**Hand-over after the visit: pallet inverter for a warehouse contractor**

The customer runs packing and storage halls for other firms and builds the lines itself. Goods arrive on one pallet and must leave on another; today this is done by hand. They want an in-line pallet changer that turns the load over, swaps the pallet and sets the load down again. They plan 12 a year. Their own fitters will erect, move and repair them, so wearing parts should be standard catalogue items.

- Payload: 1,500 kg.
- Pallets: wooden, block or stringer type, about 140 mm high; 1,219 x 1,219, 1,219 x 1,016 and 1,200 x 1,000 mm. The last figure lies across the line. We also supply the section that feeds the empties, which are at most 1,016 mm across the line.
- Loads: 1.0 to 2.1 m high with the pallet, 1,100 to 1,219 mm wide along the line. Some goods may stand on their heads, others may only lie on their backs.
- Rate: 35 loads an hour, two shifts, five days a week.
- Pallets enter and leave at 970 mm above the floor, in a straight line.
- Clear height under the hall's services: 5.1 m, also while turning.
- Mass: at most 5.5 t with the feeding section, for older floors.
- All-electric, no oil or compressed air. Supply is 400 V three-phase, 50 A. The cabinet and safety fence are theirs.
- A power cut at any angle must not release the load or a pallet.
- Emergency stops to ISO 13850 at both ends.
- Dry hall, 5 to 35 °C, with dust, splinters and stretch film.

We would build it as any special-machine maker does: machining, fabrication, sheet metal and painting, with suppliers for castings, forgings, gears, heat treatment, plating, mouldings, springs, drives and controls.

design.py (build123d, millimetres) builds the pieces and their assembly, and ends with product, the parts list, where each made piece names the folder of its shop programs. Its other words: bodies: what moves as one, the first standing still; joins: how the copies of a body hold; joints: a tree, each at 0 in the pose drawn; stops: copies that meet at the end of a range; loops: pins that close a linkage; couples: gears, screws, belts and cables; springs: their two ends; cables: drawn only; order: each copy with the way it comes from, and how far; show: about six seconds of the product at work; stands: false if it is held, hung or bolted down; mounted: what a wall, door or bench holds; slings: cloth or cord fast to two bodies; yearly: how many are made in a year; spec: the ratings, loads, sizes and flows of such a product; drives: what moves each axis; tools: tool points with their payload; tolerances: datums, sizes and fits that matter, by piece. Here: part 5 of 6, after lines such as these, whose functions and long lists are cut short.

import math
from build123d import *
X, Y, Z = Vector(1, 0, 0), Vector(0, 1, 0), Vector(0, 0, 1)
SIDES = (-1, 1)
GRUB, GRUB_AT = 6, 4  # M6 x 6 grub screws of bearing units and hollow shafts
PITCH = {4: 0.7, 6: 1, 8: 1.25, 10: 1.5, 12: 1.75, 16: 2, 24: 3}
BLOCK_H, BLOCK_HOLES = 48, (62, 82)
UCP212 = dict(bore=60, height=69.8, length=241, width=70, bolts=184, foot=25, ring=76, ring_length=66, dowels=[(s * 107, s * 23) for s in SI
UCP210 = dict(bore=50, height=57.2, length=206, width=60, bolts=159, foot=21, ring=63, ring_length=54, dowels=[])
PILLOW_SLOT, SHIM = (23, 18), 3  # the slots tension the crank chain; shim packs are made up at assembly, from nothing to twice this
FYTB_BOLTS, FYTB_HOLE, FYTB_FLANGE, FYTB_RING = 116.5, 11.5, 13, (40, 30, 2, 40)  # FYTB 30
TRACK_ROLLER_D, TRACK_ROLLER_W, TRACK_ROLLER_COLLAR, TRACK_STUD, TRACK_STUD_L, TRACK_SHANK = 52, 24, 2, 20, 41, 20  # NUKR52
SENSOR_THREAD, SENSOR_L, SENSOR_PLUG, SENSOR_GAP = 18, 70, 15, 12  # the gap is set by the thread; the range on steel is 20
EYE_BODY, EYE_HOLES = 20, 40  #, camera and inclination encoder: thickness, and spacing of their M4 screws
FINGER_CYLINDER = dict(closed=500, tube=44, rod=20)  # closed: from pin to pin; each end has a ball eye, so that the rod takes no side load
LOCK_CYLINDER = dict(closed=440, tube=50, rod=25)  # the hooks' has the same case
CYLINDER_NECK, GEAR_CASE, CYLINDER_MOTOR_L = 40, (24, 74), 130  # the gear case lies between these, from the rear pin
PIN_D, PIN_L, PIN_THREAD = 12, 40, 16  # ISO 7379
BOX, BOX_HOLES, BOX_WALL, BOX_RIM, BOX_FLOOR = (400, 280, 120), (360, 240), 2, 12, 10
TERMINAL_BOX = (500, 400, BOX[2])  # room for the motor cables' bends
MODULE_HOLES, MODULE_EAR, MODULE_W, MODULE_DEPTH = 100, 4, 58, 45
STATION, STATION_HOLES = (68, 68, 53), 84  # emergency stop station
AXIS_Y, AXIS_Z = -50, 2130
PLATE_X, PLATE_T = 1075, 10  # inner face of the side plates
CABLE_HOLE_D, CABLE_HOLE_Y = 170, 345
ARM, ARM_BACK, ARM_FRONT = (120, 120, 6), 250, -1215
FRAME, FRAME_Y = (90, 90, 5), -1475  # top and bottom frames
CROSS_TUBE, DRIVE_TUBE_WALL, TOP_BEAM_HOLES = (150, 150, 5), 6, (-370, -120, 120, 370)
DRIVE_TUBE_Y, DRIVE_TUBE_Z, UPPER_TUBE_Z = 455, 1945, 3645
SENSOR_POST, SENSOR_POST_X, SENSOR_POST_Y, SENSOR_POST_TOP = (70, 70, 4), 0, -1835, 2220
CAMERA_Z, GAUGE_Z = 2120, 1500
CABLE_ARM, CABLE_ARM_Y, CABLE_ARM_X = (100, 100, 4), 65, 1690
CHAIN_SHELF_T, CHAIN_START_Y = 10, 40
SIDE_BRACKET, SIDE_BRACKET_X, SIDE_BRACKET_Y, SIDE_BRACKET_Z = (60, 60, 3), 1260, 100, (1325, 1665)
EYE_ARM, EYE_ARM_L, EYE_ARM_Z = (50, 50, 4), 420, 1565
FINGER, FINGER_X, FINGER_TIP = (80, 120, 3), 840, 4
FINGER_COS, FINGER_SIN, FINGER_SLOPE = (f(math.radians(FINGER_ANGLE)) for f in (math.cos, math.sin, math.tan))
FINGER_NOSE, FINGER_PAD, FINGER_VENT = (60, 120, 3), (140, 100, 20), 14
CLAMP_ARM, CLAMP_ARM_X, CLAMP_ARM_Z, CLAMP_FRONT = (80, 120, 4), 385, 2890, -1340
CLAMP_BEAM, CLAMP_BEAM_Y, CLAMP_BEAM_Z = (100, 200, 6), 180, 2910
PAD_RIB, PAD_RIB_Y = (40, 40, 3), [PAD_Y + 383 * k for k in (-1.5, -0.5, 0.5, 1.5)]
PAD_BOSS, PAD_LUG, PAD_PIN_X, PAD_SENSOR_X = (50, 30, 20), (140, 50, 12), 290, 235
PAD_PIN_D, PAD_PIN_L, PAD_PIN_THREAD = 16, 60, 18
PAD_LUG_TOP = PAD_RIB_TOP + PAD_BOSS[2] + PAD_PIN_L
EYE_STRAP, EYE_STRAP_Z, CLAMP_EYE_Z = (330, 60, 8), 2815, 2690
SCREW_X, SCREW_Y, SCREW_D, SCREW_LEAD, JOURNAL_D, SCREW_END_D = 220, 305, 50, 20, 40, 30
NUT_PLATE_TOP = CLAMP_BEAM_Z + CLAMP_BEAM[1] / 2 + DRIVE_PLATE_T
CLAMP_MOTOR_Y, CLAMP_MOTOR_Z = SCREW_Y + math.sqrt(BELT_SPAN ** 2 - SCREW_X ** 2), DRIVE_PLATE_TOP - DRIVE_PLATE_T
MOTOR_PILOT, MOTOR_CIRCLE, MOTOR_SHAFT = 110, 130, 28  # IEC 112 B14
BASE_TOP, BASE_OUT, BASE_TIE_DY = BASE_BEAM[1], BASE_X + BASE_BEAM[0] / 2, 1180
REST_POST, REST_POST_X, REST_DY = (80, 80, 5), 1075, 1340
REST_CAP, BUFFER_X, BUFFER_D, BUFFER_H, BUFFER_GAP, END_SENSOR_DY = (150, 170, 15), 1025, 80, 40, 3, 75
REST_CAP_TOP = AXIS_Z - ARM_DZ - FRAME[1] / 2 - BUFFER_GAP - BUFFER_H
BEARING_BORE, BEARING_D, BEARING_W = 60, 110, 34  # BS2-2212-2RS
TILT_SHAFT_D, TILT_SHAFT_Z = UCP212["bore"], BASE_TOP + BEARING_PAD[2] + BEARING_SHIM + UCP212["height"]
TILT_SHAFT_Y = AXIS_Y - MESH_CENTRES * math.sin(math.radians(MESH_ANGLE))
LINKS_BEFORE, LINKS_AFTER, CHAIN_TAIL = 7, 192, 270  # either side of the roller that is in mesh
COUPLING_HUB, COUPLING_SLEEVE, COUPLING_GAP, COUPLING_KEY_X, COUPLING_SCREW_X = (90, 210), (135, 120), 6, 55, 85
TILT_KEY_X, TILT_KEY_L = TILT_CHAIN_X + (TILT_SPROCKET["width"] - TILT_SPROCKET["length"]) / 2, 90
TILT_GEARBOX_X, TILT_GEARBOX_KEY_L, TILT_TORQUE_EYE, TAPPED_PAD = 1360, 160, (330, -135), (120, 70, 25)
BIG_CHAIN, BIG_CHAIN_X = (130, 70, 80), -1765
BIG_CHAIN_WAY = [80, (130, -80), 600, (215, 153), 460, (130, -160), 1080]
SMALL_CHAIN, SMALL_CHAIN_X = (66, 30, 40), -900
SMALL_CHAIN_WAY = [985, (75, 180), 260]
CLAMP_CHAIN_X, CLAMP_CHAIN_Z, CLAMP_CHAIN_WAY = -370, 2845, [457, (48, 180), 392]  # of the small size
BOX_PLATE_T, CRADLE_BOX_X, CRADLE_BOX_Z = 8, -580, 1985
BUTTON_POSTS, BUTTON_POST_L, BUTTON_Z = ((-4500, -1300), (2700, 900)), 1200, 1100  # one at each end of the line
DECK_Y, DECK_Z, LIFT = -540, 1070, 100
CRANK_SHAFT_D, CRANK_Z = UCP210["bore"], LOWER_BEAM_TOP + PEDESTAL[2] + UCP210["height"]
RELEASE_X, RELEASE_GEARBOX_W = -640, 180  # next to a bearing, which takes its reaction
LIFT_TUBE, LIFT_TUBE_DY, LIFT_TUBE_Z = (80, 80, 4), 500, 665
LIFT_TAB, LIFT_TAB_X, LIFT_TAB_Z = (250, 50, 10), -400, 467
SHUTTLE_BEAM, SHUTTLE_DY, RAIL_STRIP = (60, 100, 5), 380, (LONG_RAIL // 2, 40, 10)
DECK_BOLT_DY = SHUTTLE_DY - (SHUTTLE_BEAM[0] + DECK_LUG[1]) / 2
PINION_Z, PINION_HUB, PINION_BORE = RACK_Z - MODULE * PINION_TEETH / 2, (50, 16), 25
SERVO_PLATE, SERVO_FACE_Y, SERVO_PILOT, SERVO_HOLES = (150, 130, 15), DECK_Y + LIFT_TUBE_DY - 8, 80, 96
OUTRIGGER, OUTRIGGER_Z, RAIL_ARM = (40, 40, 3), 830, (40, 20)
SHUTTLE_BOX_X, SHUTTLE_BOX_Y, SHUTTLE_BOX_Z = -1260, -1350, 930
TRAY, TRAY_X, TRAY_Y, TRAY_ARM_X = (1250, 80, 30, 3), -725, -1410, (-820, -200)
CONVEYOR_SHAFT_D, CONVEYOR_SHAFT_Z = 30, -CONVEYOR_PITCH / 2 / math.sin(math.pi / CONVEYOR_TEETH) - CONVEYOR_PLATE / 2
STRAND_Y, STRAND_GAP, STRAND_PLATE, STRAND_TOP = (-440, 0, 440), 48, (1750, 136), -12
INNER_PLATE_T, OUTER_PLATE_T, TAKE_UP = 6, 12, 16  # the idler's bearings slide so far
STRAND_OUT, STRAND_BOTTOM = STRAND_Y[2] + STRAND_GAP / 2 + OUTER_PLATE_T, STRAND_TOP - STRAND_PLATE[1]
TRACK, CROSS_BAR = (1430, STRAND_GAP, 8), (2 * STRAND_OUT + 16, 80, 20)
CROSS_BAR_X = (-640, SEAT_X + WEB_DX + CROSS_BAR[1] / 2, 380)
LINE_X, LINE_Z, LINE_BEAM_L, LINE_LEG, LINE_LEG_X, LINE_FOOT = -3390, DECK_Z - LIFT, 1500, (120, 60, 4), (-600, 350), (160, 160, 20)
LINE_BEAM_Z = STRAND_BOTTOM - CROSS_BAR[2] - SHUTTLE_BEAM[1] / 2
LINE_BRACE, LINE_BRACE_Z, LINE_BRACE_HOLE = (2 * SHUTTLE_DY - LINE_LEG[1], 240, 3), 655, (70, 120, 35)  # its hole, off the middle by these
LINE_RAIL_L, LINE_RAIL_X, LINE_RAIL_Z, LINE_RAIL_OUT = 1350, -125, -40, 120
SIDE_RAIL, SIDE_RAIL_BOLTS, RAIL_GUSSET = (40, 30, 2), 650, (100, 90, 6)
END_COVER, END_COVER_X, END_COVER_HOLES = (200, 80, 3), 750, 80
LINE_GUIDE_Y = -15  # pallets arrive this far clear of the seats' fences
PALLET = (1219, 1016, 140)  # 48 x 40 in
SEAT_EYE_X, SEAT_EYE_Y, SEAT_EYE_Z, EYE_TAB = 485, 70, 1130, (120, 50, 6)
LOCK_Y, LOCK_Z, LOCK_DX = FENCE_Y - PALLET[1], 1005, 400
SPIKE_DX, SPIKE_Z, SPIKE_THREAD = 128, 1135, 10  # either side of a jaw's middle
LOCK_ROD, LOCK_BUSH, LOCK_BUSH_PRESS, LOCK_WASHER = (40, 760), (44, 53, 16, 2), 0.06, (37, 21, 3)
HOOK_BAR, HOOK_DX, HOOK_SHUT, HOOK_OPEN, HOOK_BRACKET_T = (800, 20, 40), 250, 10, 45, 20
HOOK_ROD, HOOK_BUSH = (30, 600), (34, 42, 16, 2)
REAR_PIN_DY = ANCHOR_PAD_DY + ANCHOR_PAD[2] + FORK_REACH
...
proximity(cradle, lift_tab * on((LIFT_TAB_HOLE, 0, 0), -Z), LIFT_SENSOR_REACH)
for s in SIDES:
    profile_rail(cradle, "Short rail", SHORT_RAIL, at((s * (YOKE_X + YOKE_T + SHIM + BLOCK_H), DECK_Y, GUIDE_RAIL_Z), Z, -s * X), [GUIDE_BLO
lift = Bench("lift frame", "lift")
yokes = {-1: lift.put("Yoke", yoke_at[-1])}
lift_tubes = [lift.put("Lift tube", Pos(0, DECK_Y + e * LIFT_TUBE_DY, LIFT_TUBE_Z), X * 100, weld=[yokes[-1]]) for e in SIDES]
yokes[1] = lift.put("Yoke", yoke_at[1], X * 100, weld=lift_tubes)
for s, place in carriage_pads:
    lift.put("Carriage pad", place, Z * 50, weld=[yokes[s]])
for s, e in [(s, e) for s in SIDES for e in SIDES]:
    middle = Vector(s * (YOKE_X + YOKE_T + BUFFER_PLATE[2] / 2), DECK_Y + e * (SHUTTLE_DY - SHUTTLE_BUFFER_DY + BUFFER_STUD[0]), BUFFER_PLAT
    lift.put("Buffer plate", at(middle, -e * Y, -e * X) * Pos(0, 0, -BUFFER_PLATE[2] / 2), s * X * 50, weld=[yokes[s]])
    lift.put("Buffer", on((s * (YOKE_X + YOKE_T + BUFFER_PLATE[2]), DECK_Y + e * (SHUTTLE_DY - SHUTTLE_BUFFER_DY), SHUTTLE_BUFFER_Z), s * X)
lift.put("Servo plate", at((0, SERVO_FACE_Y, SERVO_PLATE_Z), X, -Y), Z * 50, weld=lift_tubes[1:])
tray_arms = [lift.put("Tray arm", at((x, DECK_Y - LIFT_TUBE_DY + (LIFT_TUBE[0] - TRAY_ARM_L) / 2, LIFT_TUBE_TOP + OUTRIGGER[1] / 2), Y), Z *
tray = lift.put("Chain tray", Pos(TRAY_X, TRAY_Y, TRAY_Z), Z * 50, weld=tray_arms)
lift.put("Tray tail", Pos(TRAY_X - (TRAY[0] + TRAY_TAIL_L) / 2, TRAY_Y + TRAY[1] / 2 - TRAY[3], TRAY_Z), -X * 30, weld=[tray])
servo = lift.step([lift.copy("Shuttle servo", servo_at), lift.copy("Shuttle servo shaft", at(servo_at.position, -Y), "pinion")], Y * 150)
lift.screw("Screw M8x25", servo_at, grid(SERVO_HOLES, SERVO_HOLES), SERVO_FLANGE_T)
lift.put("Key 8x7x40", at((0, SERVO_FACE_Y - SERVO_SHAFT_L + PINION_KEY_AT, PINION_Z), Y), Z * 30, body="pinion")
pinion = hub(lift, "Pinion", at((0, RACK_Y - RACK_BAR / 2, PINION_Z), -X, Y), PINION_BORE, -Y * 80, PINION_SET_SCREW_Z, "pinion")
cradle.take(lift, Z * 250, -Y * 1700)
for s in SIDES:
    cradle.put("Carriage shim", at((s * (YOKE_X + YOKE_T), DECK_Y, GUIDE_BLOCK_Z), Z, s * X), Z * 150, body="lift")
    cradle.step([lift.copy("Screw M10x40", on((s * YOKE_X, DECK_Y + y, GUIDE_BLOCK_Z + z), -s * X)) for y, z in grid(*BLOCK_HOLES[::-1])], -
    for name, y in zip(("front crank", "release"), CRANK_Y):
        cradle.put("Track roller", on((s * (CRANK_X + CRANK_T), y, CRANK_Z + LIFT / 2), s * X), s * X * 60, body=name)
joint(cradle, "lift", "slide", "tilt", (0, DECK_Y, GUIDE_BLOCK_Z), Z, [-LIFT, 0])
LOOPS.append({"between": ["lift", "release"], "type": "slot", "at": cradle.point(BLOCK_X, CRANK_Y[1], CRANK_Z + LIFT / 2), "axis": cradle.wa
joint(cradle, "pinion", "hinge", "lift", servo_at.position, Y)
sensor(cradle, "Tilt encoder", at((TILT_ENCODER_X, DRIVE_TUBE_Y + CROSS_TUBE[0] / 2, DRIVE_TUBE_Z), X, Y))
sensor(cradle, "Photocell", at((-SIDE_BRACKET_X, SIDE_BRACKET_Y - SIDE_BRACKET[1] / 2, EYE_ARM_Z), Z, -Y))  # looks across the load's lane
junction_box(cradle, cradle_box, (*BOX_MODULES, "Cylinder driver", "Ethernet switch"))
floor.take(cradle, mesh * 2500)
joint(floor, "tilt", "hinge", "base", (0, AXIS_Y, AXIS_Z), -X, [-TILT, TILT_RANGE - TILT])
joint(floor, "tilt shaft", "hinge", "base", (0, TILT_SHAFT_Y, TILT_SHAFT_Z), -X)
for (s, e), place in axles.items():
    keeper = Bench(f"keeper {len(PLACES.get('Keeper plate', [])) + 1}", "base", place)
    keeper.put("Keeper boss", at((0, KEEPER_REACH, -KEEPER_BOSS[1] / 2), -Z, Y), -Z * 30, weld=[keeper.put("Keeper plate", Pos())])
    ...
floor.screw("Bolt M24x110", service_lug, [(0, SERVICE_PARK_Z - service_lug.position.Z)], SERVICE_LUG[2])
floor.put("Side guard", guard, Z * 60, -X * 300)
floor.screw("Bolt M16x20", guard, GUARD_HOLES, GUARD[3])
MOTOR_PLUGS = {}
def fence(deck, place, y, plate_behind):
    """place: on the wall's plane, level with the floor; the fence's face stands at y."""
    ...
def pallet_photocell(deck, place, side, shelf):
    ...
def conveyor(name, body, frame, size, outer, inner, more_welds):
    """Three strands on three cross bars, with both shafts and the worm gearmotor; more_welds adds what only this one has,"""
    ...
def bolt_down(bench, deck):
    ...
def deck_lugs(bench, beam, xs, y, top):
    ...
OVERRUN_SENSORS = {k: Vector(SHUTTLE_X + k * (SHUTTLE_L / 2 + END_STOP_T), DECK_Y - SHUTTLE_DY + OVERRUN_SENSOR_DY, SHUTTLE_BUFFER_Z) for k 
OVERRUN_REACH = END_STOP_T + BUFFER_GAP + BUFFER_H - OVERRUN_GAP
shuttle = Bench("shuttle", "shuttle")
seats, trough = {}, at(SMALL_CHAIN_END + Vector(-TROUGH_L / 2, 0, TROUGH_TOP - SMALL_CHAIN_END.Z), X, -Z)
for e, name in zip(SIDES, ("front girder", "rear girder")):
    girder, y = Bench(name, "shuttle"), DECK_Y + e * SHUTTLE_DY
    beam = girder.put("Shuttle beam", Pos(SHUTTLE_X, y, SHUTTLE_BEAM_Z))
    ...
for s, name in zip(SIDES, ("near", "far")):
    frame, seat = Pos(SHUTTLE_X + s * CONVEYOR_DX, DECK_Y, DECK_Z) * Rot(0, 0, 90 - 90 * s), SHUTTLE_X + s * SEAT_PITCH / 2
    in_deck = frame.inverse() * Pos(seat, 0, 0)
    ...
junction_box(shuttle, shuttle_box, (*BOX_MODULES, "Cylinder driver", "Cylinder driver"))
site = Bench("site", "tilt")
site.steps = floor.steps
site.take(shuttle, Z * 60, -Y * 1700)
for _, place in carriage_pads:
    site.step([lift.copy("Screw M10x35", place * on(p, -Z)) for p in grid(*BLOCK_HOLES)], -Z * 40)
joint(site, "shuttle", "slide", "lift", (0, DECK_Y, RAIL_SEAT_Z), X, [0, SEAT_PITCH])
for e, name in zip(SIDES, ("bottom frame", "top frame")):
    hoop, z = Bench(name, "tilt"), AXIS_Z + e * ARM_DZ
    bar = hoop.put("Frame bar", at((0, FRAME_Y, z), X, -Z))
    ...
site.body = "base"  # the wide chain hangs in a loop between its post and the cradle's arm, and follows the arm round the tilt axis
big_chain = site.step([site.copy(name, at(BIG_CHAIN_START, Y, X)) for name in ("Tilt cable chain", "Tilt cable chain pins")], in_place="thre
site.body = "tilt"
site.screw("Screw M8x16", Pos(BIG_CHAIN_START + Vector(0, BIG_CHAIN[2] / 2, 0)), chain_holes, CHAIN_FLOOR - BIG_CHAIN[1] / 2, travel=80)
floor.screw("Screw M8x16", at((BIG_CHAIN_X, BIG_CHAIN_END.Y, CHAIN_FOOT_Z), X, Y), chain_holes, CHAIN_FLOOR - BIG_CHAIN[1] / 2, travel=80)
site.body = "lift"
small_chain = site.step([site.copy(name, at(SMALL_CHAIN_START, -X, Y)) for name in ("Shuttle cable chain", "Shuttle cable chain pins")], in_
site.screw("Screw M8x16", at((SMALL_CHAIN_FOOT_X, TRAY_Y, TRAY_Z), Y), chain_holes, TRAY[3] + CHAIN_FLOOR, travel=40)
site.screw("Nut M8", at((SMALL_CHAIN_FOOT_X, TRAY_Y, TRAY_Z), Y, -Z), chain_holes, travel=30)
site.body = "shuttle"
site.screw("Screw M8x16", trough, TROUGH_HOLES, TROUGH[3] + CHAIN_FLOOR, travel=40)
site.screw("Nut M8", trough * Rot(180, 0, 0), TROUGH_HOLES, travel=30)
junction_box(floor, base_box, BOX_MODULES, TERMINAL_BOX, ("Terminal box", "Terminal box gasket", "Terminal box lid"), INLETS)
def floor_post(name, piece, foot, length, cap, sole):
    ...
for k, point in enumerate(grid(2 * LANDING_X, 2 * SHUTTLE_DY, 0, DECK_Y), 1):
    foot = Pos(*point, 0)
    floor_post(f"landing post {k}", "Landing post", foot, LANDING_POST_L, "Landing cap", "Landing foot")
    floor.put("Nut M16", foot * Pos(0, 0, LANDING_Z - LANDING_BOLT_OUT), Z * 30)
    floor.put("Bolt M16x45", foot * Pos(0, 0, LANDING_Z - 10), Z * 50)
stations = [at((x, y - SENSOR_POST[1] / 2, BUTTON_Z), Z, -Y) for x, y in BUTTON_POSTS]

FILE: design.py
for k, (point, station) in enumerate(zip(BUTTON_POSTS, stations), 1):
    floor_post(f"button post {k}", "Button post", Pos(*point, 0), BUTTON_POST_L, "Post cap", "Line foot")
    floor.step([floor.copy("Emergency stop station", station), floor.copy("Emergency stop button", station * Pos(0, 0, STATION[2]))], -Y * 30)
    floor.screw("Screw M4x10", station, [(s * STATION_HOLES / 2, 0) for s in SIDES], MODULE_EAR, travel=100)

# ---- line conveyor, which brings empty pallets of up to 1016 deep

line_at = Pos(LINE_X, DECK_Y, LINE_Z)
trestle, legs = Bench("line trestle", "base", line_at), {}
feet = {(x, e): at((x, e * SHUTTLE_DY, -LINE_Z), e * X) for x in LINE_LEG_X for e in SIDES}
for e in SIDES:
    half = Bench(f"{'front' if e < 0 else 'rear'} trestle", "base", line_at)
    beam = half.put("Line beam", Pos(0, e * SHUTTLE_DY, LINE_BEAM_Z))
    deck_lugs(half, beam, CROSS_BAR_X, e * DECK_BOLT_DY, LINE_BEAM_Z + SHUTTLE_BEAM[1] / 2)
    for x in LINE_LEG_X:
        legs[x, e] = half.put("Line leg", feet[x, e] * at((0, 0, LINE_FOOT[2] + LINE_LEG_L / 2), Z, Y), -Z * 50, weld=[beam])
        mounted.append(half.put("Line foot", feet[x, e], -Z * 30, weld=[legs[x, e]]))
    trestle.take(half, *[Y * 300] * (e > 0))
for x in LINE_LEG_X:
    trestle.put("Line brace", at((x - LINE_BRACE[2] / 2, 0, LINE_BRACE_Z - LINE_Z), Y, X), X * math.copysign(300, x), weld=[legs[x, e] for e in SIDES])
floor.take(trestle, Z * 300)
for foot in feet.values():
    mounted += floor.screw("Floor anchor", line_at * foot, [(0, LINE_ANCHOR_DY)], LINE_FOOT[2], travel=50)


def line_welds(deck, bars, plates):
    front, on_wall = plates[STRAND_Y[0], -1], Pos(0, -DECK_Y, -DECK_Z)
    for x in [LINE_RAIL_X + k * SIDE_RAIL_BOLTS / 2 for k in SIDES]:
        arm = deck.put("Line rail arm", at((x, -STRAND_OUT - LINE_RAIL_OUT / 2, LINE_RAIL_Z), -Y), -Y * 50, weld=[front])
        deck.put("Rail gusset", at((x - RAIL_GUSSET[2] / 2, -STRAND_OUT, LINE_RAIL_Z - RAIL_ARM[1] / 2), -Y, X), X * 50, weld=[arm, front])
    return [pallet_photocell(deck, on_wall, 1, fence(deck, on_wall, LINE_GUIDE_Y, plates[STRAND_Y[2], 1]))]


line, line_chains, _ = conveyor("line conveyor", "base", line_at, 90, "Line outer plate", "Line inner plate", line_welds)
line.put("End cover", Pos(END_COVER_X, OUTER_PLATE_T - STRAND_OUT - END_COVER[1] / 2, STRAND_TOP), Z * 30)
line.screw("Thread lock screw M6x12", Pos(), [(x, OUTER_PLATE_T / 2 - STRAND_OUT) for x in END_COVER_SCREWS], STRAND_TOP + END_COVER[2])
rail = Pos(LINE_RAIL_X, SIDE_RAIL[0] / 2 - STRAND_OUT - LINE_RAIL_OUT, LINE_RAIL_Z + (RAIL_ARM[1] + SIDE_RAIL[1]) / 2)
line.put("Line side rail", rail, Z * 50)
line.screw("Thread lock screw M6x12", rail, [(k * SIDE_RAIL_BOLTS / 2, 0) for k in SIDES], SIDE_RAIL[2] - SIDE_RAIL[1] / 2, travel=50)
floor.take(line, Z * 300)
bolt_down(floor, line)


floor.join("rests", floor.put("Stringer pallet", Pos(LINE_PALLET_X, LINE_PALLET_Y, LINE_Z), Z * 200), *line_chains)

for seat, (s, _, name) in seats.items():
    pallet_at, lock, hook = Vector(seat, PALLET_Y, DECK_Z), name + " lock", name + " hook"
    opened = {**{copy: site.way(-Y * 100) for copy in BODIES[lock]}, **{copy: site.way(Y * HOOK_OPEN) for copy in BODIES[hook]}}
    site.put("Block pallet", Pos(pallet_at), Z * 100, s * X * 2200, body=name + " pallet", aside=opened)
    joint(site, name + " pallet", "slide", "shuttle", pallet_at, Z, [0, 100], loose=True, after={lock: 100, hook: HOOK_OPEN, "load": 100})
load_at = Vector(0, LOAD_BACK - LOAD[1] / 2, DECK_Z + PALLET[2])
site.put("Load", Pos(load_at), Z * 30, -Y * 500, X * 2200, body="load")
joint(site, "load", "slide", "tilt", load_at, Z, [0, 100], loose=True)


# ======== parts list

S235, S355, C45, CRMO, STAINLESS, WEAR = "mild steel S235", "structural steel S355", "steel C45", "alloy steel 42CrMo4", "stainless steel 304", "wear steel 450 HB"
YELLOW, GREY, BLUE = "#e8a90c paint", "#39434c paint", "#17477c paint"
MADE = {
    (S355, GREY): ["Base beam", "Base tie", "Base spur", "Beam cap", "Anchor lug", "Rest post", "Rest cap", "Apron", "Apron post", "Roller cheek", "Keeper plate", "Keeper boss",
                   "Bearing pad", "Tapped pad", "Side guard", "Service lug", "Cable post", "Chain pad", "Base stringer", "Landing post", "Landing cap", "Landing foot", "Lifting lug"],
    (S355, YELLOW): ["Box plate", "Side plate", "Rim", "Chain anchor", "Cradle arm", "Arm flange", "Frame flange", "Frame side", "Frame bar", "Post arm", "Sensor post", "Post cap",
                     "Post gusset", "Cross tube", "Drive tube", "Head tube", "Wall post", "Wall hanger", "Hanger cap", "Left mast", "Right mast", "Mast tie", "Rail bar", "Drive pad", "Motor plate", "Wall sill",
                     "Wall rib", "Cable arm", "Arm end plate", "Chain shelf", "Stop post", "Stop cap", "End stop", "Bracket stub", "Bracket post", "Finger carrier", "Finger", "Finger cap", "Finger lug", "Cylinder lug", "Clamp cheek",
                     "Clamp arm", "Clamp beam", "Clamp front tube", "Arm cap", "Nut plate", "Drive plate", "Top plate", "Pad lug", "Lower beam", "Pedestal", "Torque bridge", "Guide pad",
                     "Sensor tab", "Lift tube", "Carriage pad", "Servo plate", "Tray arm", "Chain tray", "Shuttle beam", "Deck lug", "Rack strip", "Rail strip", "Box arm",
                     "Rail arm", "Inner strand plate", "Outer strand plate", "Chain track", "Roller rail", "Cross bar", "Pallet fence", "Line beam", "Line leg", "Line foot", "Line rail arm", "Lock jaw",
                     "Top beam", "Corner gusset", "Chain guide", "Rail tie", "Finger nose", "Clamp trough", "Clamp chain pad", "Tray tail", "Deck web", "Fence shelf", "Photocell tab", "Lock tongue",
                     "Hook bar", "Hook bracket", "Line outer plate", "Line inner plate", "Button post", "Finger rail seat", "Jack lug", "Buffer plate", "Anchor pad", "Hook pull bracket", "Line brace"],
    (WEAR, YELLOW): ["Yoke"],
    (S355, "#a9b0b6 paint"): ["Photocell arm", "Shuttle side rail", "Front strip", "Rail gusset", "Lock bar", "Lock bracket", "Pull bracket"],
    (S235, "zinc steel"): ["Spacer ring", "Spacer tube", "Photocell strap", "Line side rail", "End cover"],
    (C45, "bright steel"): ["Roller axle", "Near tilt shaft", "Far tilt shaft", "Front crank shaft", "Rear crank shaft", "Conveyor drive shaft", "Conveyor idler shaft"],
    (C45, "blackened steel"): ["Tilt sprocket", "Crank"],
    (CRMO, "bright steel"): ["Support roller"],
    (STAINLESS, "stainless steel"): ["Left skin", "Right skin", "Middle skin", "Clamp pad", "Pad rib", "Pad boss"],
    ("spring steel", "zinc steel"): ["Pad spring"],
    ("acrylic", "#a83a44 plastic"): ["Upper pane", "Middle pane", "Lower pane"],
    ("rubber NBR", "black rubber"): ["Finger pad"]}


def thread(male, d, start, end, pitch=None):
    return {"male": male, "d": d, "pitch": pitch or PITCH[d], "from": listed(start), "to": listed(end)}


def tapped(d, points, top, depth):
    return [thread(False, d, (*p, top), (*p, top - depth)) for p in points]


def bought(name, material, finish, grams, *threads, **more):
    return {"bought": name, "material": material, "finish": finish, "grams": grams, **({"threads": list(threads)} if threads else {}), **more}


def unit(name, parts):
    """The parts of one bought unit: piece: (material, finish, grams, threads ...)."""
    return {piece: bought(name, *words) for piece, words in parts.items()}


def set_screw_hole(hub_d, bore, z):
    return thread(False, 8, (hub_d / 2, 0, z), (bore / 2, 0, z))


def grub_hole(outer, bore, low, high):
    return thread(False, GRUB, (outer / 2, 0, high - GRUB_AT), (bore / 2, 0, high - GRUB_AT))


STANDARDS = {"Screw": "ISO4762", "Thread lock screw": "ISO4762", "Bolt": "ISO4017", "Nut": "ISO4032", "Set screw": "ISO4026", "Skin screw": "ISO10642", "Pane screw": "ISO7380"}
KEY_GRAMS = lambda name: round(math.prod(int(n) for n in name.split()[1].split("x")) * 0.0075)
STEEL, BEARING_STEEL, MOTOR_GREY, BOX_GREY = ("steel", "bright steel"), ("bearing steel 100Cr6", "bright steel"), "#8d969e paint", "#9aa4ad paint"
CARRIAGE_THREADS = tapped(10, grid(*BLOCK_HOLES), BLOCK_H, 18)
BOX_THREADS = lambda size: tapped(4, [(x, s * MODULE_HOLES / 2) for x in MODULES_AT for s in SIDES], BOX_FLOOR, BOX_FLOOR - BOX_WALL) + tapped(4, lid_screws(size), size[2] - BOX_WALL, LID_THREAD)
PIECES = {
    **{name: {"folder": name.lower().replace(" ", "_"), "material": material, "finish": finish} for (material, finish), names in MADE.items() for name in names},
    **{name: {"bought": f"{standard} {name.split()[-1]}"} for name in PLACES for kind, standard in STANDARDS.items() if name.startswith(kind + " M")},
    **{name: bought(f"parallel key DIN6885 A {name.split()[1]}", C45, "bright steel", KEY_GRAMS(name)) for name in PLACES if name.startswith("Key ")},
    "Floor anchor": bought("bonded anchor M20 with nut and washer", "steel", "zinc steel", 200),
    "Pane washer": bought("large washer ISO7093 M6", "steel", "zinc steel", 3),
    "Plate washer": bought("large washer ISO7093 M12", "steel", "zinc steel", 22),
    "Slot washer": bought("thick hardened washer DIN6340 17 x 35 x 5", "steel", "zinc steel", 28),
    "Lock washer": bought("plain washer 300 HV, 21 x 37 x 3", "steel", "zinc steel", 17),
    "Fine bolt M20x60": bought("hexagon bolt ISO8676 M20x1.5 x 60, class 10.9", "steel", "zinc steel", 205, thread(True, 20, (0, 0, 0), (0, 0, -60), 1.5)),
    "Dowel 8x45": {"bought": "ISO2338 8x45"},
    "Seat shim": bought("pack of shims 40 x 40 for M12", *STEEL, 34),
    "Cylinder pin": bought("shoulder screw ISO7379 12 x 40 M10", "steel", "blackened steel", 60, thread(True, 10, (0, 0, -PIN_L), (0, 0, -PIN_L - PIN_THREAD))),
    "Rack washer": bought("plain washer, 8.4 x 16 x 1.6", "steel", "zinc steel", 2),
    "Roller shim": bought("pack of shim rings DIN988 60 x 75", *STEEL, 37),
    "Bearing shim": bought("pack of pillow block shims, pattern UCP212", *STEEL, 620),
    "Carriage shim": bought("pack of shims for a flanged carriage 35", *STEEL, 180),
    "Spike": bought("hardened gripper point, M8 stud", "steel", "blackened steel", 11, thread(True, 8, (0, 0, 0), (0, 0, -SPIKE_THREAD))),
    "Buffer": bought("polyurethane buffer 80 x 40 with M12 stud", "polyurethane", "black rubber", 280, thread(True, 12, (0, 0, 0), (0, 0, -14))),
    "Pad pin": bought("shoulder screw ISO7379 16 x 60 M12", "steel", "blackened steel", 140, thread(True, 12, (0, 0, -PAD_PIN_L), (0, 0, -PAD_PIN_L - PAD_PIN_THREAD))),
    "Lock bush": bought("flanged plain bush 40 x 44 x 16, PTFE lined", "bronze", "bronze", 46),
    "Hook bush": bought("flanged plain bush 30 x 34 x 16, PTFE lined", "bronze", "bronze", 34),
    "Lock rod": bought("hard-chromed rod 40, cut to 760, one end tapped M20x1.5", C45, "chrome", 7400, thread(False, 20, (LOCK_ROD[1] / 2, 0, 0), (LOCK_ROD[1] / 2 - 38, 0, 0), 1.5)),
    "Hook rod": bought("hard-chromed rod 30, cut to 600, one end tapped M16", C45, "chrome", 3280, thread(False, 16, (HOOK_ROD[1] / 2, 0, 0), (HOOK_ROD[1] / 2 - 32, 0, 0))),
    "Rack": bought("rack module 3, 30 x 30, straight teeth, cut to 170 teeth, with eight holes of 11", C45, "bright steel", 9900),
    "Pinion": bought("spur gear module 3, 25 teeth, 30 wide, hub turned to 50 x 16, bore 25, keyway 8", C45, "blackened steel", 1080, set_screw_hole(PINION_HUB[0], PINION_BORE, PINION_SET_SCREW_Z)),
    "Track roller": bought("full-complement stud track roller NUKR52, sealed, M20x1.5", *BEARING_STEEL, 460, thread(True, TRACK_STUD, (0, 0, -TRACK_SHANK), (0, 0, -TRACK_STUD_L), 1.5)),
    "Mast roller": bought("combined radial and axial mast roller 90, sealed, with a weld-on stud of 45 in S355", S355, "bright steel", 1700),
    **unit("sealed spherical roller bearing BS2-2212-2RS, 60 x 110 x 34", {"Roller bearing outer ring": (*BEARING_STEEL, 800), "Roller bearing inner ring": (*BEARING_STEEL, 500)}),
    **unit("cast pillow block, pattern UCP212, sealed insert with grub screw, shaft 60", {
        "Tilt pillow block": ("cast iron", GREY, 4000), "Tilt pillow block ring": (*BEARING_STEEL, 850, grub_hole(*pillow_ring(UCP212)))}),
    **unit("cast pillow block, pattern UCP210, sealed insert with grub screw, shaft 50", {
        "Crank pillow block": ("cast iron", GREY, 2400), "Crank pillow block ring": (*BEARING_STEEL, 480, grub_hole(*pillow_ring(UCP210)))}),
    **unit("cast two-bolt flange bearing, pattern FYTB 30, sealed insert with grub screw, shaft 30", {
        "Flange bearing": ("cast iron", GREY, 750), "Flange bearing ring": (*BEARING_STEEL, 160, grub_hole(*FYTB_RING))}),
    **unit("profile rail and carriage 35, flanged, 360 long, 49.5 kN", {"Short rail": (*BEARING_STEEL, 2270), "Short rail carriage": (*BEARING_STEEL, 1560, *CARRIAGE_THREADS)}),
    **unit("profile rail and carriage 35, flanged, 520 long, 49.5 kN", {"Finger rail": (*BEARING_STEEL, 3280), "Finger rail carriage": (*BEARING_STEEL, 1560, *CARRIAGE_THREADS)}),
    **unit("profile rail and two carriages 35, flanged, 3350 long, 49.5 kN", {"Long rail": (*BEARING_STEEL, 21100), "Long rail carriage": (*BEARING_STEEL, 1560, *CARRIAGE_THREADS)}),
    "Shaft coupling": bought("gear coupling with a one-piece sleeve, bore 60, keyway 18, 2500 N m", C45, "blackened steel", 12000, *[set_screw_hole(COUPLING_HUB[0], TILT_SHAFT_D, s * COUPLING_SCREW_X) for s in SIDES]),
    "Conveyor sprocket": bought("sprocket 10B-1, 26 teeth, bore 30, keyway 8", C45, "blackened steel", 1080, set_screw_hole(CONVEYOR_HUB[0], CONVEYOR_SHAFT_D, CONVEYOR_HUB[1] - 6)),
    "Crank sprocket": bought("sprocket 16B-1, 20 teeth, with taper clamping bush 2517, bore 50, keyway 14", C45, "blackened steel", 3800),
    "Conveyor chain": bought("roller chain 10B-1, straight plates, 226 pitches", "steel", "grey steel", 3400),
    "Crank chain": bought("roller chain 16B-1, 56 pitches", "steel", "grey steel", 3850),
    "Tilt chain": bought("roller chain 20B-1, 200 pitches, with M16 tension studs, 95 kN", "steel", "grey steel", 24100,
                         *[thread(True, 16, (stud * Pos(0, 0, 8)).position, (stud * Pos(0, 0, CHAIN_TAIL)).position) for stud in CHAIN_STUDS]),
    "Screw pulley": bought("timing pulley HTD 8M, 72 teeth, 30 wide, bore 30", "aluminium", "aluminium", 2600, set_screw_hole(56, SCREW_END_D, (PULLEY_W + PULLEY_HUB_L) / 2)),
    "Motor pulley": bought("timing pulley HTD 8M, 24 teeth, for two belts, bore 28", *STEEL, 1400, set_screw_hole(56, MOTOR_SHAFT, (MOTOR_PULLEY_W + PULLEY_HUB_L) / 2)),
    "Clamp belt": bought("timing belt HTD 1280-8M-30, 8 mm pitch", "rubber CR", "black rubber", 220),
    **unit("ball screw and nut 50 x 20, thread 1820 long, 76 kN", {
        "Ball screw": (*BEARING_STEEL, 27000, thread(True, JOURNAL_D, (0, 0, LOCK_NUT_TOP), (0, 0, LOCK_NUT_TOP - 15), 1.5)), "Ball nut": (*BEARING_STEEL, 3100)}),
    **unit("flanged screw support unit, paired angular contact bearings, bore 40", {"Screw support": ("steel", "blackened steel", 2100), "Screw support ring": (*BEARING_STEEL, 550)}),
    **unit("flanged floating support unit, ball bearing that slides 6 mm either way in its housing, bore 40", {"Floating support": ("steel", "blackened steel", 2200), "Floating support ring": (*BEARING_STEEL, 550)}),
    "Screw lock nut": bought("self-locking nut KMK8, M40x1.5", *STEEL, 90, thread(False, JOURNAL_D, (0, 0, 0), (0, 0, -LOCK_NUT_H), 1.5)),
    **unit("helical-bevel gear motor 1350 N m, three-phase induction 400 V 11 kW 1470 rpm, 20:1, hollow shaft 60, brake 120 N m, encoder", {
        "Tilt gearmotor": ("cast iron", "#27476e paint", 185000), "Tilt gearmotor output": (*STEEL, 5000, grub_hole(*TILT_OUTPUT))}),
    **unit("parallel-shaft gear motor 1500 N m, three-phase induction 400 V 4 kW 1450 rpm, 60:1, hollow shaft 50, brake 55 N m, encoder", {
        "Release gearmotor": ("cast iron", "#27476e paint", 92000), "Release gearmotor output": (*STEEL, 2700, grub_hole(*RELEASE_OUTPUT))}),
    **unit("worm gear motor size 63, 150 N m, three-phase induction 400 V 0.75 kW 1400 rpm, 40:1, hollow shaft 30, encoder", {
        "Worm gearbox 63": ("aluminium", BLUE, 5500), "Worm motor 63": ("aluminium", MOTOR_GREY, 9500), "Worm output 63": (*STEEL, 800, grub_hole(*WORM_OUTPUT))}),
    **unit("worm gear motor size 90, 225 N m, three-phase induction 400 V 1.1 kW 1400 rpm, 40:1, hollow shaft 30, encoder", {
        "Worm gearbox 90": ("aluminium", BLUE, 12000), "Worm motor 90": ("aluminium", MOTOR_GREY, 13000), "Worm output 90": (*STEEL, 800, grub_hole(*WORM_OUTPUT))}),
    **unit("three-phase induction motor IEC 112 B14, 26 N m, 400 V 4 kW 1450 rpm, long shaft, brake 60 N m, absolute encoder", {
        "Clamp motor": ("aluminium", MOTOR_GREY, 41000, *tapped(8, ring_of(MOTOR_CIRCLE, 4), 16, 16)), "Clamp motor shaft": (*STEEL, 900)}),
    **unit("brushless servo gear motor 68 N m, 400 V 1.5 kW 3000 rpm, planetary 15:1, brake 9 N m, absolute encoder", {
        "Shuttle servo": ("aluminium", "black paint", 14000), "Shuttle servo shaft": (*STEEL, 450)}),
    **unit("electric cylinder 24 V 14 A, 1000 N, 100 mm/s, stroke 330, 500 between ball eyes, self-locking, end switches, Hall encoder", {
        "Electric cylinder": ("aluminium", "aluminium", 3300), "Electric cylinder rod": ("stainless steel", "chrome", 800)}),
    **unit("electric cylinder 24 V 20 A, 8000 N, 30 mm/s, stroke 275, 440 between ball eyes, ball screw with load brake, end switches, Hall encoder", {
        "Lock cylinder": ("aluminium", "aluminium", 5600), "Lock cylinder rod": ("stainless steel", "chrome", 850)}),
    **unit("electric cylinder 24 V 14 A, 4000 N, 40 mm/s, stroke 55, 440 between ball eyes, ball screw with load brake, end switches, Hall encoder", {
        "Hook cylinder": ("aluminium", "aluminium", 4900), "Hook cylinder rod": ("stainless steel", "chrome", 850)}),
    **unit("cable chain 130 x 70, pitch 80, for reverse bends", {"Tilt cable chain": ("PA6-GF30", "black plastic", 9000), "Tilt cable chain pins": ("PA6", "#e8c040 plastic", 200)}),
    **unit("cable chain 66 x 30, pitch 40, radius 75", {"Shuttle cable chain": ("PA6-GF30", "black plastic", 1300), "Shuttle cable chain pins": ("PA6", "#e8c040 plastic", 40)}),
    "Clamp cable chain": bought("cable chain 66 x 30, pitch 40, radius 48", "PA6-GF30", "black plastic", 850),
    "Junction box": bought("steel enclosure 400 x 280 x 120, IP65, with mounting plate, earth stud and sixteen M25 glands", "steel", BOX_GREY, 5200, *BOX_THREADS(BOX)),
    "Terminal box": bought("steel enclosure 500 x 400 x 120, IP65, with mounting plate, earth stud and sixteen M25 glands, cut out for two 24B housings", "steel", BOX_GREY, 8000, *BOX_THREADS(TERMINAL_BOX),
                           *[thread(False, 4, *[(wall * Pos(*p, z)).position for z in (0, -CONNECTOR_THREAD)]) for wall in INLETS for p in grid(*CONNECTOR_HOLES)]),
    "Seal washer": bought("bonded seal M8, steel with an NBR lip", "steel", "zinc steel", 1),
    "Cable grommet": bought("edge grommet for a 170 hole in 10 plate", "rubber EPDM", "black rubber", 110),
    "Box gasket": bought("enclosure gasket 400 x 280", "foam", "black rubber", 5),
    "Box lid": bought("enclosure lid 400 x 280", "steel", BOX_GREY, 1750),
    "Terminal box gasket": bought("enclosure gasket 500 x 400", "foam", "black rubber", 7),
    "Terminal box lid": bought("enclosure lid 500 x 400", "steel", BOX_GREY, 3100),
    "Supply connector": bought("heavy-duty supply connector, panel inlet 24B with six male modules for power, signal and Ethernet, 690 V 70 A, keyed", "aluminium", MOTOR_GREY, 420),
    **unit("emergency stop station IP65, 40 mm head, twist release, 2 NC", {"Emergency stop station": ("PC", "#e8c040 plastic", 140), "Emergency stop button": ("PA6", "red plastic", 40)}),
    "Terminal strip": bought("terminal strip, 7 bridgeable ways with earth, 10 mm2, 57 A", "PA6", "grey plastic", 220),
    "Circuit protector": bought("electronic circuit protector 24 V 40 A, four channels, each set from 1 to 25 A", "PC", "grey plastic", 180),
    "Remote IO module": bought("remote I/O module 24 V, 8 inputs with sensor supply, one of them analogue, two-port Ethernet fieldbus", "PC", "light grey plastic", 220),
    "Cylinder driver": bought("two-channel DC motor driver 24 V 25 A with encoder inputs and safe stop input, two-port Ethernet fieldbus", "PC", "black plastic", 260),
    "Ethernet switch": bought("Ethernet switch 24 V, six ports, two with PoE", "aluminium", "black paint", 280),
    "Inductive sensor": bought("inductive proximity sensor M18x1, 24 V, extended range 20 mm, M12 plug", "brass", "nickel", 70, thread(True, SENSOR_THREAD, (0, 0, SENSOR_L), (0, 0, 0), 1)),
    "Sensor nut": bought("sensor lock nut M18x1", "brass", "nickel", 7, thread(False, SENSOR_THREAD, (0, 0, 0), (0, 0, 4), 1)),
    "Photocell": bought("photoelectric sensor 24 V, background suppression, M12 plug", "ABS", "light grey plastic", 60),
    "Distance sensor": bought("laser distance sensor 24 V, M12 plug", "ABS", YELLOW, 80),
    "Camera": bought("code-reading camera 24 V, Ethernet with PoE", "aluminium", YELLOW, 180),
    "Tilt encoder": bought("absolute inclination encoder 24 V, 360 degrees, Ethernet fieldbus with PoE", "aluminium", "black paint", 200),
    "Block pallet": bought("block pallet 1219 x 1016", "pine", "#d8b99a paint", 25000, prop=True),
    "Stringer pallet": bought("stringer pallet 1219 x 1016", "pine", "#d8b99a paint", 20000, prop=True),

    "Load": bought("cartons in stretch film", "card", "#b7a5a0 paint", 400000, prop=True)}


# ======== cables

def cable(d, *legs):
    """legs: (body, corner, corner, ...), on the cradle as it stands at rest. Each corner is rounded to four diameters where there is room."""
    corners = [(body, Vector(p) if body == "base" else Vector(site.point(p))) for body, *points in legs for p in points]
    runs = [b - a for (_, a), (_, b) in zip(corners, corners[1:])]
    through = [[corners[0][0], listed(corners[0][1]), listed(runs[0].normalized())]]
    for (body, corner), before, after in zip(corners[1:], runs, runs[1:]):
        if before.get_angle(after) < 40 and before.length < 130 > after.length:  # on a curve
            through.append([body, listed(corner), listed((before + after).normalized())])
            continue
        for run, sign, last in ((before, -1, before is runs[0]), (after, 1, after is runs[-1])):
            through.append([body, listed(corner + run.normalized() * sign * min(4 * d, run.length * (0.9 if last else 0.48))), listed(run.normalized())])
    return {"d": d, "finish": "black rubber", "through": [*through, [corners[-1][0], listed(corners[-1][1]), listed(runs[-1].normalized())]]}


def route(d, body, start, *legs):
    """Each step names only the coordinates that change; a body's name moves the cable on to that body."""
    here, parts = [Vector(p) for p in start], [[body, *start]]
    for step in legs:
        if isinstance(step, str):
            parts.append([step])
        else:
            here.append(Vector(*[step.get(axis, value) for axis, value in zip("xyz", here[-1])]) if isinstance(step, dict) else Vector(step))
            parts[-1].append(here[-1])
    return cable(d, *parts)


def in_box(box, *points):
    return [(box * Pos(Vector(point))).position for point in points]


def terminal(slot, row, dx=0):
    """In a box: where a core enters a terminal of the module in that slot."""
    return Vector(MODULES_AT[slot] + dx, math.copysign(TERMINAL_Y, row), BOX_FLOOR + MODULE_DEPTH + TERMINAL_H - 2)


def inlet(row, module):
    """In the terminal box: where a cable starts on the upper or lower connector; their modules count from the top."""
    return (INLETS[row > 0] * Pos((2.5 - module) * CONNECTOR_WINDOW[0] / 6, 0, 2 - CONNECTOR_DEPTH)).position


def gland(box, start, way, row, out):
    """From a slot's module, over the modules, or straight from an inlet, and through the gland of that row, toward -x or +x."""
    side, half, height = way * turn(box, X).X, (TERMINAL_BOX if box is base_box else BOX)[0] / 2, GLANDS[row]
    if isinstance(start, Vector):
        return in_box(box, start, start - X * 100, (side * (half - 80), height, start.Z), (side * (half + out), height, start.Z))
    end = terminal(start, row, 7 * (row + 0.5))
    return in_box(box, end, (end.X, end.Y, WIRING_Z), (side * (half - 45), height, WIRING_Z), *[(side * (half + x), height, BOX[2] / 2) for x in (-15, out)])


def riser(start, k):
    """From an inlet, or from a slot's module, through the k-th gland in the terminal box's top."""
    x, top = -GLANDS[k - 4], TERMINAL_BOX[1] / 2
    if isinstance(start, Vector):
        return in_box(base_box, start, (x, start.Y, start.Z), (x, top + 40, start.Z))
    end = terminal(start, 1, 26)
    return in_box(base_box, end, (end.X, end.Y, WIRING_Z), (x, top - 90, WIRING_Z), *[(x, top + y, BOX[2] / 2) for y in (-30, 40)])


def bridge(box, body, d, layer, a, b):
    """From terminal to terminal."""
    return cable(d, (body, *in_box(box, a, *[(p.X, p.Y, WIRING_Z + 8 * layer) for p in (a, b)], b)))


def jumpers(box, body, slots):
    """Strip to protector, a protected feed to each module, and the fieldbus from module to module."""
    ends = [(9, 0, terminal(STRIP, -1, 20), terminal(PROTECTOR, -1, -22)), *[(7, k - REMOTE_IO, terminal(PROTECTOR, -1, 50 - 14 * k), terminal(k, -1, 14)) for k in range(REMOTE_IO, slots)],
            *[(6, 1, terminal(k, 1, -10), terminal(k + 1, 1, -22)) for k in range(REMOTE_IO, slots - 1)]]
    return [bridge(box, body, *jumper) for jumper in ends]


def trunk(d, k, start, *legs):
    """The k-th cable from the terminal box up the wide chain, tied at both its ends, then along the arm and through the side plate."""
    x, arm_y, hole_y, arm_z = *[middle + TRUNK_LANES[k] for middle in (BIG_CHAIN_X, CABLE_ARM_Y, CABLE_HOLE_Y)], AXIS_Z + (CABLE_ARM[1] + 14) / 2
    links = [(x, BIG_CHAIN_START.Y + dy, BIG_CHAIN_START.Z + dz) for dy, dz, _ in chain_way(BIG_CHAIN_WAY, BIG_CHAIN[2])]
    return route(d, "base", riser(start, k), (x, BIG_CHAIN_END.Y, BIG_CHAIN_END.Z), *[site.point(p) for p in links[-2:1:-1]], "tilt",
                 (x, CHAIN_START_Y + BIG_CHAIN[2], BIG_CHAIN_START.Z + 5), (x, arm_y, arm_z), dict(x=-1400 - 6 * k), (-1190 - 6 * k, hole_y, arm_z), (-PLATE_X - 30, hole_y, AXIS_Z + 20), dict(x=lane_x(7 - k)), *legs)


def lane_x(n):
    return 35 - PLATE_X + 15 * n


def underside(n, x):
    """Down the near side plate in the n-th lane, then across under the lift frame as far as x."""
    return dict(y=LANES_Y, z=1700), dict(x=lane_x(n), z=1500), dict(z=1150), dict(y=ARM_BACK + 40), dict(z=UNDERSIDE_Z - 70 + 12 * n), dict(x=x), dict(y=150, z=UNDERSIDE_Z)


def to_shuttle(n, lane):
    """On to the lift frame in a slack bow, and through the small chain."""
    x, links = 20 - lane, [p + Y * lane for p in SMALL_LINKS]
    return *underside(n, x), dict(y=-900), dict(y=-1200, z=520), "lift", dict(z=740), dict(y=TRAY_Y + lane, z=links[0].Z), *links[:-9], "shuttle", *links[-9:]


def to_clamp(row, lane):
    """Up the trough, through the clamp's chain, over the beam and along the top of the near arm."""
    links = [CLAMP_CHAIN_START + Vector(lane, -dy, dz) for dz, dy, _ in chain_way(CLAMP_CHAIN_WAY, SMALL_CHAIN[2])]
    return (gland(cradle_box, REMOTE_IO, 1, row, 45 + lane), dict(z=CRADLE_BOX_Z + 200), dict(y=CLAMP_CHAIN_START.Y - 40, x=CLAMP_CHAIN_X + 70 + lane), (CLAMP_CHAIN_X + lane, CLAMP_CHAIN_START.Y, 2400), *links[:13], "clamp", *links[13:],
            dict(z=CLAMP_BEAM_Z - 50 + lane), dict(x=CLAMP_CHAIN_X + 55 - lane), dict(z=NUT_PLATE_TOP - 5), dict(y=CLAMP_BEAM_Y), (-CLAMP_ARM_X - lane, 100, NUT_PLATE_TOP - 5), dict(y=-60, z=ARM_TOP))


def under_deck(n, x):
    """Along the front girder in the n-th lane, then in over it at x."""
    return dict(y=SHUTTLE_FRONT - 6, z=OUTRIGGER_Z + 27 + 6 * n), dict(x=x - math.copysign(60, x - SHUTTLE_BOX_X)), (x, SHUTTLE_FRONT - 40, DECK_CABLE_Z - 15), dict(y=SHUTTLE_FRONT - 10, z=DECK_CABLE_Z)


def to_photocell(x, side, z):
    """Under the deck and up behind the fence,"""
    return dict(y=SEAT_EYE_Y - EYE_BODY / 2), dict(z=z), dict(x=x + side * (SEAT_EYE_X - 18))


STRIP, PROTECTOR, REMOTE_IO, DRIVER, LAST, WIRING_Z = 0, 1, 2, 3, 4, 88  # a box's slots; the last holds the Ethernet switch, or the far seat's driver
ACROSS_Y, LANES_Y, UNDERSIDE_Z, ARM_TOP, DECK_CABLE_Z = CABLE_POST_Y - 180, 900, 405, CLAMP_ARM_Z + CLAMP_ARM[1] / 2 + 5, DECK_Z + STRAND_BOTTOM - CROSS_BAR[2] / 2
END_SENSOR_Y = [AXIS_Y + e * REST_DY - END_SENSOR_DY for e in SIDES]
SENSOR_BACK, SEAT_CABLE_X = SENSOR_L + SENSOR_PLUG, 425
END_SENSOR_Z = REST_CAP_TOP - REST_CAP[2] + END_SENSOR_REACH - SENSOR_BACK
TRUNK_LANES = (-46, -30, -14, 1, 14, 26, 38, 50)
RAM_PLUGS = {s: (place * Pos(GEAR_CASE[1] + 40, motor_offset(FINGER_CYLINDER), s * FINGER_CYLINDER["tube"] / 2)).position for s, place in finger_ram_at.items()}
SEAT_RAM_DY, SEAT_RAM_Z = REAR_PIN_DY + GEAR_CASE[1] + 40, LOCK_Z - motor_offset(LOCK_CYLINDER)
TUBE_BACK, BOX_MID_Y = DRIVE_TUBE_Y + CROSS_TUBE[0] / 2 + 8, cradle_box.position.Y + BOX[2] / 2
LINE_PLUG, NEAR_PLUG, FAR_PLUG = MOTOR_PLUGS["line conveyor"], *[(POSE.inverse() * Pos(MOTOR_PLUGS[name + " conveyor"])).position for name in ("near", "far")]
SMALL_LINKS = [SMALL_CHAIN_START + Vector(-dx, 0, polar(4, heading, dz)[0]) for dx, dz, heading in chain_way(SMALL_CHAIN_WAY, SMALL_CHAIN[2])]  # clear of the screw heads
STATION_GLANDS = [(station * Pos(-STATION[0] / 2 - 10, 20, STATION[2] / 2)).position for station in stations]

# Supply: the cabinet and the safety fence are left out. The cabinet has a 400 V 3-phase 50 A feed, a main switch and a breaker for each rail; its two cables end in sockets, on the terminal box's pins.
#   400 V: each motor has its own inverter with safe torque off, and its own shielded hybrid cable with earth, brake cores and encoder pairs. It runs unbroken from the connector to the motor, and through no other box:
#     tilt 21 A (45 A peak), 6 mm2; clamp and release 8.2 A each, shuttle servo 3.5 A (11 A peak), line conveyor 2.7 A, 1.5 mm2; seat conveyors 1.9 A each, 1 mm2.
#   24 V, on a 32 A breaker, 6 mm2: connector - strip in the terminal box - strip in the cradle box - strip in the shuttle box. The fieldbus (Ethernet) goes the same way, from the cradle's switch on.
#     In each box the strip feeds a circuit protector, and that each module: remote I/O 2 A and switch 2 A on 0.75 mm2, cylinder drivers 25 A on 4 mm2. Remote I/O limits each sensor's feed to 0.5 A.
#     Cylinder drivers, current limited, 2.5 mm2: both finger cylinders (14 A each, set to 12) in the cradle box; a seat's lock (20 A) and hook (14 A) on each of the shuttle box's two. Fingers, locks and hooks move in turn, and hold without current.
#     The cradle's switch feeds and reads the camera and the tilt encoder.
#   Stop stations: two NC channels, in series on the terminal box's strip and, with the fence's door switch, to the cabinet's safety relay, which takes the torque off all inverters and drops the brakes.
#     Its two safe outputs, 24 V on 0.75 mm2 in a cable of their own, take the torque off the three cylinder drivers: connector - stop input of the cradle's driver - of the near seat's - of the far seat's.
#   Earth: a core in every power cable, to the motor's frame and the stud in each box.
#   Locks, then hooks, fingers and clamp close; the cradle tilts only when the cylinders' encoders show both pallets gripped.
CABLES = [
    # on the floor
    route(17, "base", gland(base_box, inlet(-1, 5), 1, -4, 70), dict(x=-BASE_OUT - 60, y=AXIS_Y + BASE_TIE_DY, z=BASE_TOP + 10), dict(x=TILT_GEARBOX_X + 180), dict(y=0, z=TILT_SHAFT_Z + 40), dict(y=TILT_SHAFT_Y + 440)),
    route(12, "base", gland(base_box, inlet(-1, 4), 1, -3, 70), dict(y=ACROSS_Y), dict(z=6), dict(x=LINE_PLUG.X), dict(y=LINE_PLUG.Y), dict(z=LINE_PLUG.Z - 35)),
    route(5, "base", gland(base_box, REMOTE_IO, 1, -1, 85), dict(y=ACROSS_Y - 20), dict(z=3), dict(x=LINE_X + SEAT_CABLE_X), dict(y=SEAT_EYE_Y - EYE_BODY / 2), dict(z=SEAT_EYE_Z - LIFT), dict(x=LINE_X + SEAT_EYE_X - 18)),
    route(7, "base", gland(base_box, STRIP, 1, 0, 100), dict(y=ACROSS_Y - 40), dict(z=3.5), dict(x=STATION_GLANDS[0].X - 100), dict(y=STATION_GLANDS[0].Y), dict(z=200), dict(x=STATION_GLANDS[0].X, z=400), STATION_GLANDS[0]),
    route(7, "base", gland(base_box, STRIP, 1, 1, 115), dict(y=AXIS_Y + BASE_TIE_DY + 30, z=BASE_TOP + 4), dict(x=BASE_OUT + 200), dict(x=BASE_OUT + 400, z=3.5), dict(x=STATION_GLANDS[1].X - 200),
          dict(y=STATION_GLANDS[1].Y), dict(z=100), dict(x=STATION_GLANDS[1].X, z=400), STATION_GLANDS[1]),
    route(5, "base", gland(base_box, REMOTE_IO, 1, 2, 130), dict(y=ACROSS_Y - 60), dict(z=3), dict(y=END_SENSOR_Y[0]), dict(z=END_SENSOR_Z - 80), dict(x=-BUFFER_X), dict(z=END_SENSOR_Z)),
    route(5, "base", gland(base_box, REMOTE_IO, 1, 3, 160), dict(y=END_SENSOR_Y[1], z=END_SENSOR_Z - 80), dict(x=-BUFFER_X), dict(z=END_SENSOR_Z)),
    *[cable(d, ("base", *in_box(base_box, a, a - X * 80, (60, a.Y, WIRING_Z), (b.X, a.Y, WIRING_Z), (b.X, b.Y, WIRING_Z), b)))  # the fieldbus, 24 V and the stop stations' channels
      for d, a, b in ((7, inlet(-1, 1), terminal(REMOTE_IO, -1, -22)), (10, inlet(-1, 2), terminal(STRIP, -1, 4)), (7, inlet(-1, 3), terminal(STRIP, -1, -20)))],
    *jumpers(base_box, "base", 3), *jumpers(cradle_box, "tilt", 5), *jumpers(shuttle_box, "shuttle", 5),
    # through the wide chain
    trunk(14, 0, inlet(1, 0), dict(y=CLAMP_MOTOR_Y + 130), dict(x=-220), dict(z=CLAMP_MOTOR_Z + 0.35 * CLAMP_MOTOR[1]), dict(x=-60)),
    trunk(14, 1, inlet(1, 1), dict(y=LANES_Y), dict(z=1150), dict(x=320, y=500), "lift", (320, SERVO_FACE_Y + SERVO_L - 70, PINION_Z), dict(x=75)),
    trunk(14, 2, inlet(1, 2), dict(y=LANES_Y), *underside(5, RELEASE_X + 190), dict(y=DECK_Y - 135), dict(z=CRANK_Z - 50)),
    trunk(10, 3, inlet(1, 3), dict(y=LANES_Y), *to_shuttle(4, 22), dict(x=SMALL_CHAIN_END.X + 50), dict(y=SHUTTLE_FRONT - 250, z=DECK_CABLE_Z - 30), dict(x=NEAR_PLUG.X + 330), dict(y=SHUTTLE_FRONT - 100, z=DECK_CABLE_Z),
          dict(y=NEAR_PLUG.Y), dict(x=NEAR_PLUG.X + 40)),
    trunk(10, 4, inlet(1, 4), dict(y=LANES_Y), *to_shuttle(3, 11), dict(x=SMALL_CHAIN_END.X + 75), *under_deck(0, FAR_PLUG.X - 330)[:2], dict(x=FAR_PLUG.X, y=FAR_PLUG.Y, z=FAR_PLUG.Z - 130), dict(z=FAR_PLUG.Z - 40)),
    *[trunk(d, k, start, dict(y=BOX_MID_Y), dict(z=CRADLE_BOX_Z + GLANDS[row]), *gland(cradle_box, slot, -1, row, 30)[::-1])  # 24 V and the fieldbus
      for d, k, start, slot, row in ((10, 6, STRIP, STRIP, 2), (7, 7, REMOTE_IO, LAST, 1))],
    # the safe stop, from the connector to the three cylinder drivers
    trunk(7, 5, inlet(1, 5), dict(y=BOX_MID_Y), dict(z=CRADLE_BOX_Z + GLANDS[3]), *gland(cradle_box, DRIVER, -1, 3, 30)[::-1]),
    route(7, "tilt", gland(cradle_box, DRIVER, -1, -3, 45), dict(y=LANES_Y), *to_shuttle(2, 0), dict(x=SMALL_CHAIN_END.X + 40), *gland(shuttle_box, DRIVER, -1, 1, 40)[::-1]),
    bridge(shuttle_box, "shuttle", 7, 2, terminal(DRIVER, 1, 22), terminal(LAST, 1, 8)),
    # from the cradle's box
    route(10, "tilt", gland(cradle_box, STRIP, -1, -1, 75), dict(y=LANES_Y), *to_shuttle(1, -11), *gland(shuttle_box, STRIP, -1, -1, 40)[::-1]),
    route(7, "tilt", gland(cradle_box, LAST, -1, -2, 60), dict(y=LANES_Y), *to_shuttle(0, -22), *gland(shuttle_box, REMOTE_IO, -1, 0, 40)[::-1]),
    route(5, "tilt", gland(cradle_box, REMOTE_IO, 1, -3, 22), dict(y=LANES_Y), dict(z=1150), dict(y=ARM_BACK + 40), dict(z=UNDERSIDE_Z + 20), dict(x=LIFT_TAB_X, y=150, z=UNDERSIDE_Z),
          dict(y=DECK_Y + LIFT_TUBE_DY), dict(z=LIFT_TAB_Z + LIFT_SENSOR_REACH - SENSOR_BACK)),
    route(5, "tilt", gland(cradle_box, REMOTE_IO, -1, 0, 100), dict(y=BOX_MID_Y - 30, z=AXIS_Z - 50), dict(y=CABLE_HOLE_Y + 30), dict(x=-PLATE_X - PLATE_T - 15), dict(z=EYE_ARM_Z - 30), dict(x=-SIDE_BRACKET_X + 36),
          dict(y=SIDE_BRACKET_Y - (SIDE_BRACKET[1] + EYE_BODY) / 2), dict(x=-SIDE_BRACKET_X + 15, z=EYE_ARM_Z)),
    *[route(8, "tilt", gland(cradle_box, DRIVER, s, -4, 35), dict(y=plug.Y + 70), dict(z=plug.Z - 90), dict(x=plug.X, y=plug.Y), plug) for s, plug in RAM_PLUGS.items()],
    route(7, "tilt", gland(cradle_box, LAST, 1, 0, 90), dict(y=TUBE_BACK), dict(x=TILT_ENCODER_X), dict(z=DRIVE_TUBE_Z + 22)),
    *[route(d, "tilt", gland(cradle_box, slot, 1, row, 50 + 10 * row), dict(y=LANES_Y), dict(z=1700), dict(z=1150), dict(y=ARM_BACK + 40), dict(z=UNDERSIDE_Z + 20), dict(y=150, z=UNDERSIDE_Z), dict(y=-300), dict(x=SENSOR_POST_X + 70 - 10 * row),
            dict(y=-900), dict(y=FRAME_Y + 150, z=630), dict(y=SENSOR_POST_Y + 45), dict(z=z), dict(x=SENSOR_POST_X + 18)) for d, slot, row, z in ((7, LAST, -1, CAMERA_Z), (5, REMOTE_IO, -2, GAUGE_Z))],
    route(5, "tilt", *to_clamp(1, -12), dict(y=PAD_RIB_Y[0]), dict(x=-PAD_SENSOR_X), dict(z=PAD_LUG_TOP - PAD_SENSOR_REACH + SENSOR_BACK)),
    *[route(5, "tilt", *to_clamp(row, lane), dict(y=CLAMP_FRONT + 92), dict(x=s * (CLAMP_ARM_X - 60)), dict(z=CLAMP_EYE_Z), dict(y=CLAMP_FRONT + 2), dict(x=s * (CLAMP_ARM_X - 18))) for s, row, lane in ((-1, 3, 12), (1, 2, 0))],
    # from the shuttle's box
    *[route(8, "shuttle", gland(shuttle_box, slot, 1, row, 48 - 12 * row), *under_deck(row + 5, seat - s * dx), dict(y=DECK_Y + e * SEAT_RAM_DY), dict(z=SEAT_RAM_Z), dict(x=seat - s * LOCK_CYLINDER["tube"] / 2))
      for (seat, (s, *_)), slot, rows in zip(seats.items(), (DRIVER, LAST), ((-4, -3), (-2, -1))) for row, dx, e in zip(rows, (70, 84), SIDES)],
    *[route(5, "shuttle", gland(shuttle_box, REMOTE_IO, way, row, 35 - 4 * row), dict(z=DECK_CABLE_Z - 10 * row), *under_deck(5 + row / 2, seat + side * SEAT_CABLE_X), *to_photocell(seat, side, SEAT_EYE_Z))
      for (seat, side), (way, row) in zip([(seat, side) for seat in seats for side in SIDES], ((-1, 2), (1, 3), (1, 2), (1, 1)))],
    *[route(5, "shuttle", gland(shuttle_box, REMOTE_IO, k, row, 45), under_deck(-1.5, point.X)[0], dict(x=point.X + k * (SENSOR_BACK - OVERRUN_REACH + 25)), dict(y=point.Y, z=point.Z), point + k * X * (SENSOR_BACK - OVERRUN_REACH))
      for (k, point), row in zip(OVERRUN_SENSORS.items(), (-3, 0))]]

FINGER_GRIP = round((FINGER_X - FINGER[0] / 2 - FINGER_NOSE[0] - FINGER_PAD[2] - LOAD[0] / 2) / FINGER_COS, 1)

if __name__ == "__main__":
    assembly = Compound(children=[
        *placed("Base beam", make_base_beam()),  # Base beam
        *placed("Base tie", make_base_tie()),  # Base tie
        *placed("Base stringer", make_base_stringer()),  # Base stringer
        *placed("Base spur", make_base_spur()),  # Base spur
        *placed("Beam cap", make_beam_cap()),  # Beam cap
        *placed("Rest post", make_rest_post()),  # Rest post
        *placed("Rest cap", make_rest_cap()),  # Rest cap
        *placed("Roller cheek", make_roller_cheek()),  # Roller cheek
        *placed("Anchor lug", make_anchor_lug()),  # Anchor lug
        *placed("Bearing pad", make_bearing_pad()),  # Bearing pad
        *placed("Tapped pad", make_tapped_pad()),  # Tapped pad
        *placed("Service lug", make_service_lug()),  # Service lug
        *placed("Apron post", make_apron_post()),  # Apron post
        *placed("Apron", make_apron()),  # Apron
        *placed("Cable post", make_cable_post()),  # Cable post
        *placed("Chain pad", make_chain_pad()),  # Chain pad
        *placed("Box plate", make_box_plate()),  # Box plate
        *placed("Floor anchor", make_floor_anchor()),  # Floor anchor
        *placed("Buffer", make_buffer()),  # Buffer
        *placed("Inductive sensor", make_inductive_sensor()),  # Inductive sensor
        *placed("Sensor nut", make_sensor_nut()),  # Sensor nut
        *placed("Support roller", make_support_roller()),  # Support roller
        *placed("Roller bearing outer ring", make_roller_bearing_outer_ring()),  # Roller bearing outer ring
        *placed("Roller bearing inner ring", make_roller_bearing_inner_ring()),  # Roller bearing inner ring
        *placed("Spacer tube", make_spacer_tube()),  # Spacer tube
        *placed("Spacer ring", make_spacer_ring()),  # Spacer ring
        *placed("Roller shim", make_washer((75, BEARING_BORE + 0.1, SHIM))),  # Roller shim
        *placed("Roller axle", make_roller_axle()),  # Roller axle
        *placed("Shaft coupling", make_shaft_coupling()),  # Shaft coupling
        *placed("Near tilt shaft", make_near_tilt_shaft()),  # Near tilt shaft
        *placed("Far tilt shaft", make_far_tilt_shaft()),  # Far tilt shaft
        *placed("Key 18x11x90", make_key(TILT_SHAFT_D, TILT_KEY_L)),  # Key 18x11x90
        *placed("Tilt sprocket", make_tilt_sprocket()),  # Tilt sprocket
        *placed("Set screw M8x10", make_set_screw(8, SET_SCREW_L)),  # Set screw M8x10
        *placed("Tilt pillow block", make_pillow_block(UCP212)),  # Tilt pillow block
        *placed("Tilt pillow block ring", locked_ring(*pillow_ring(UCP212))),  # Tilt pillow block ring
        *placed("Set screw M6x6", make_set_screw(GRUB, GRUB)),  # Set screw M6x6
        *placed("Key 18x11x160", make_key(TILT_SHAFT_D, 160)),  # Key 18x11x160
        *placed("Bearing shim", make_bearing_shim()),  # Bearing shim
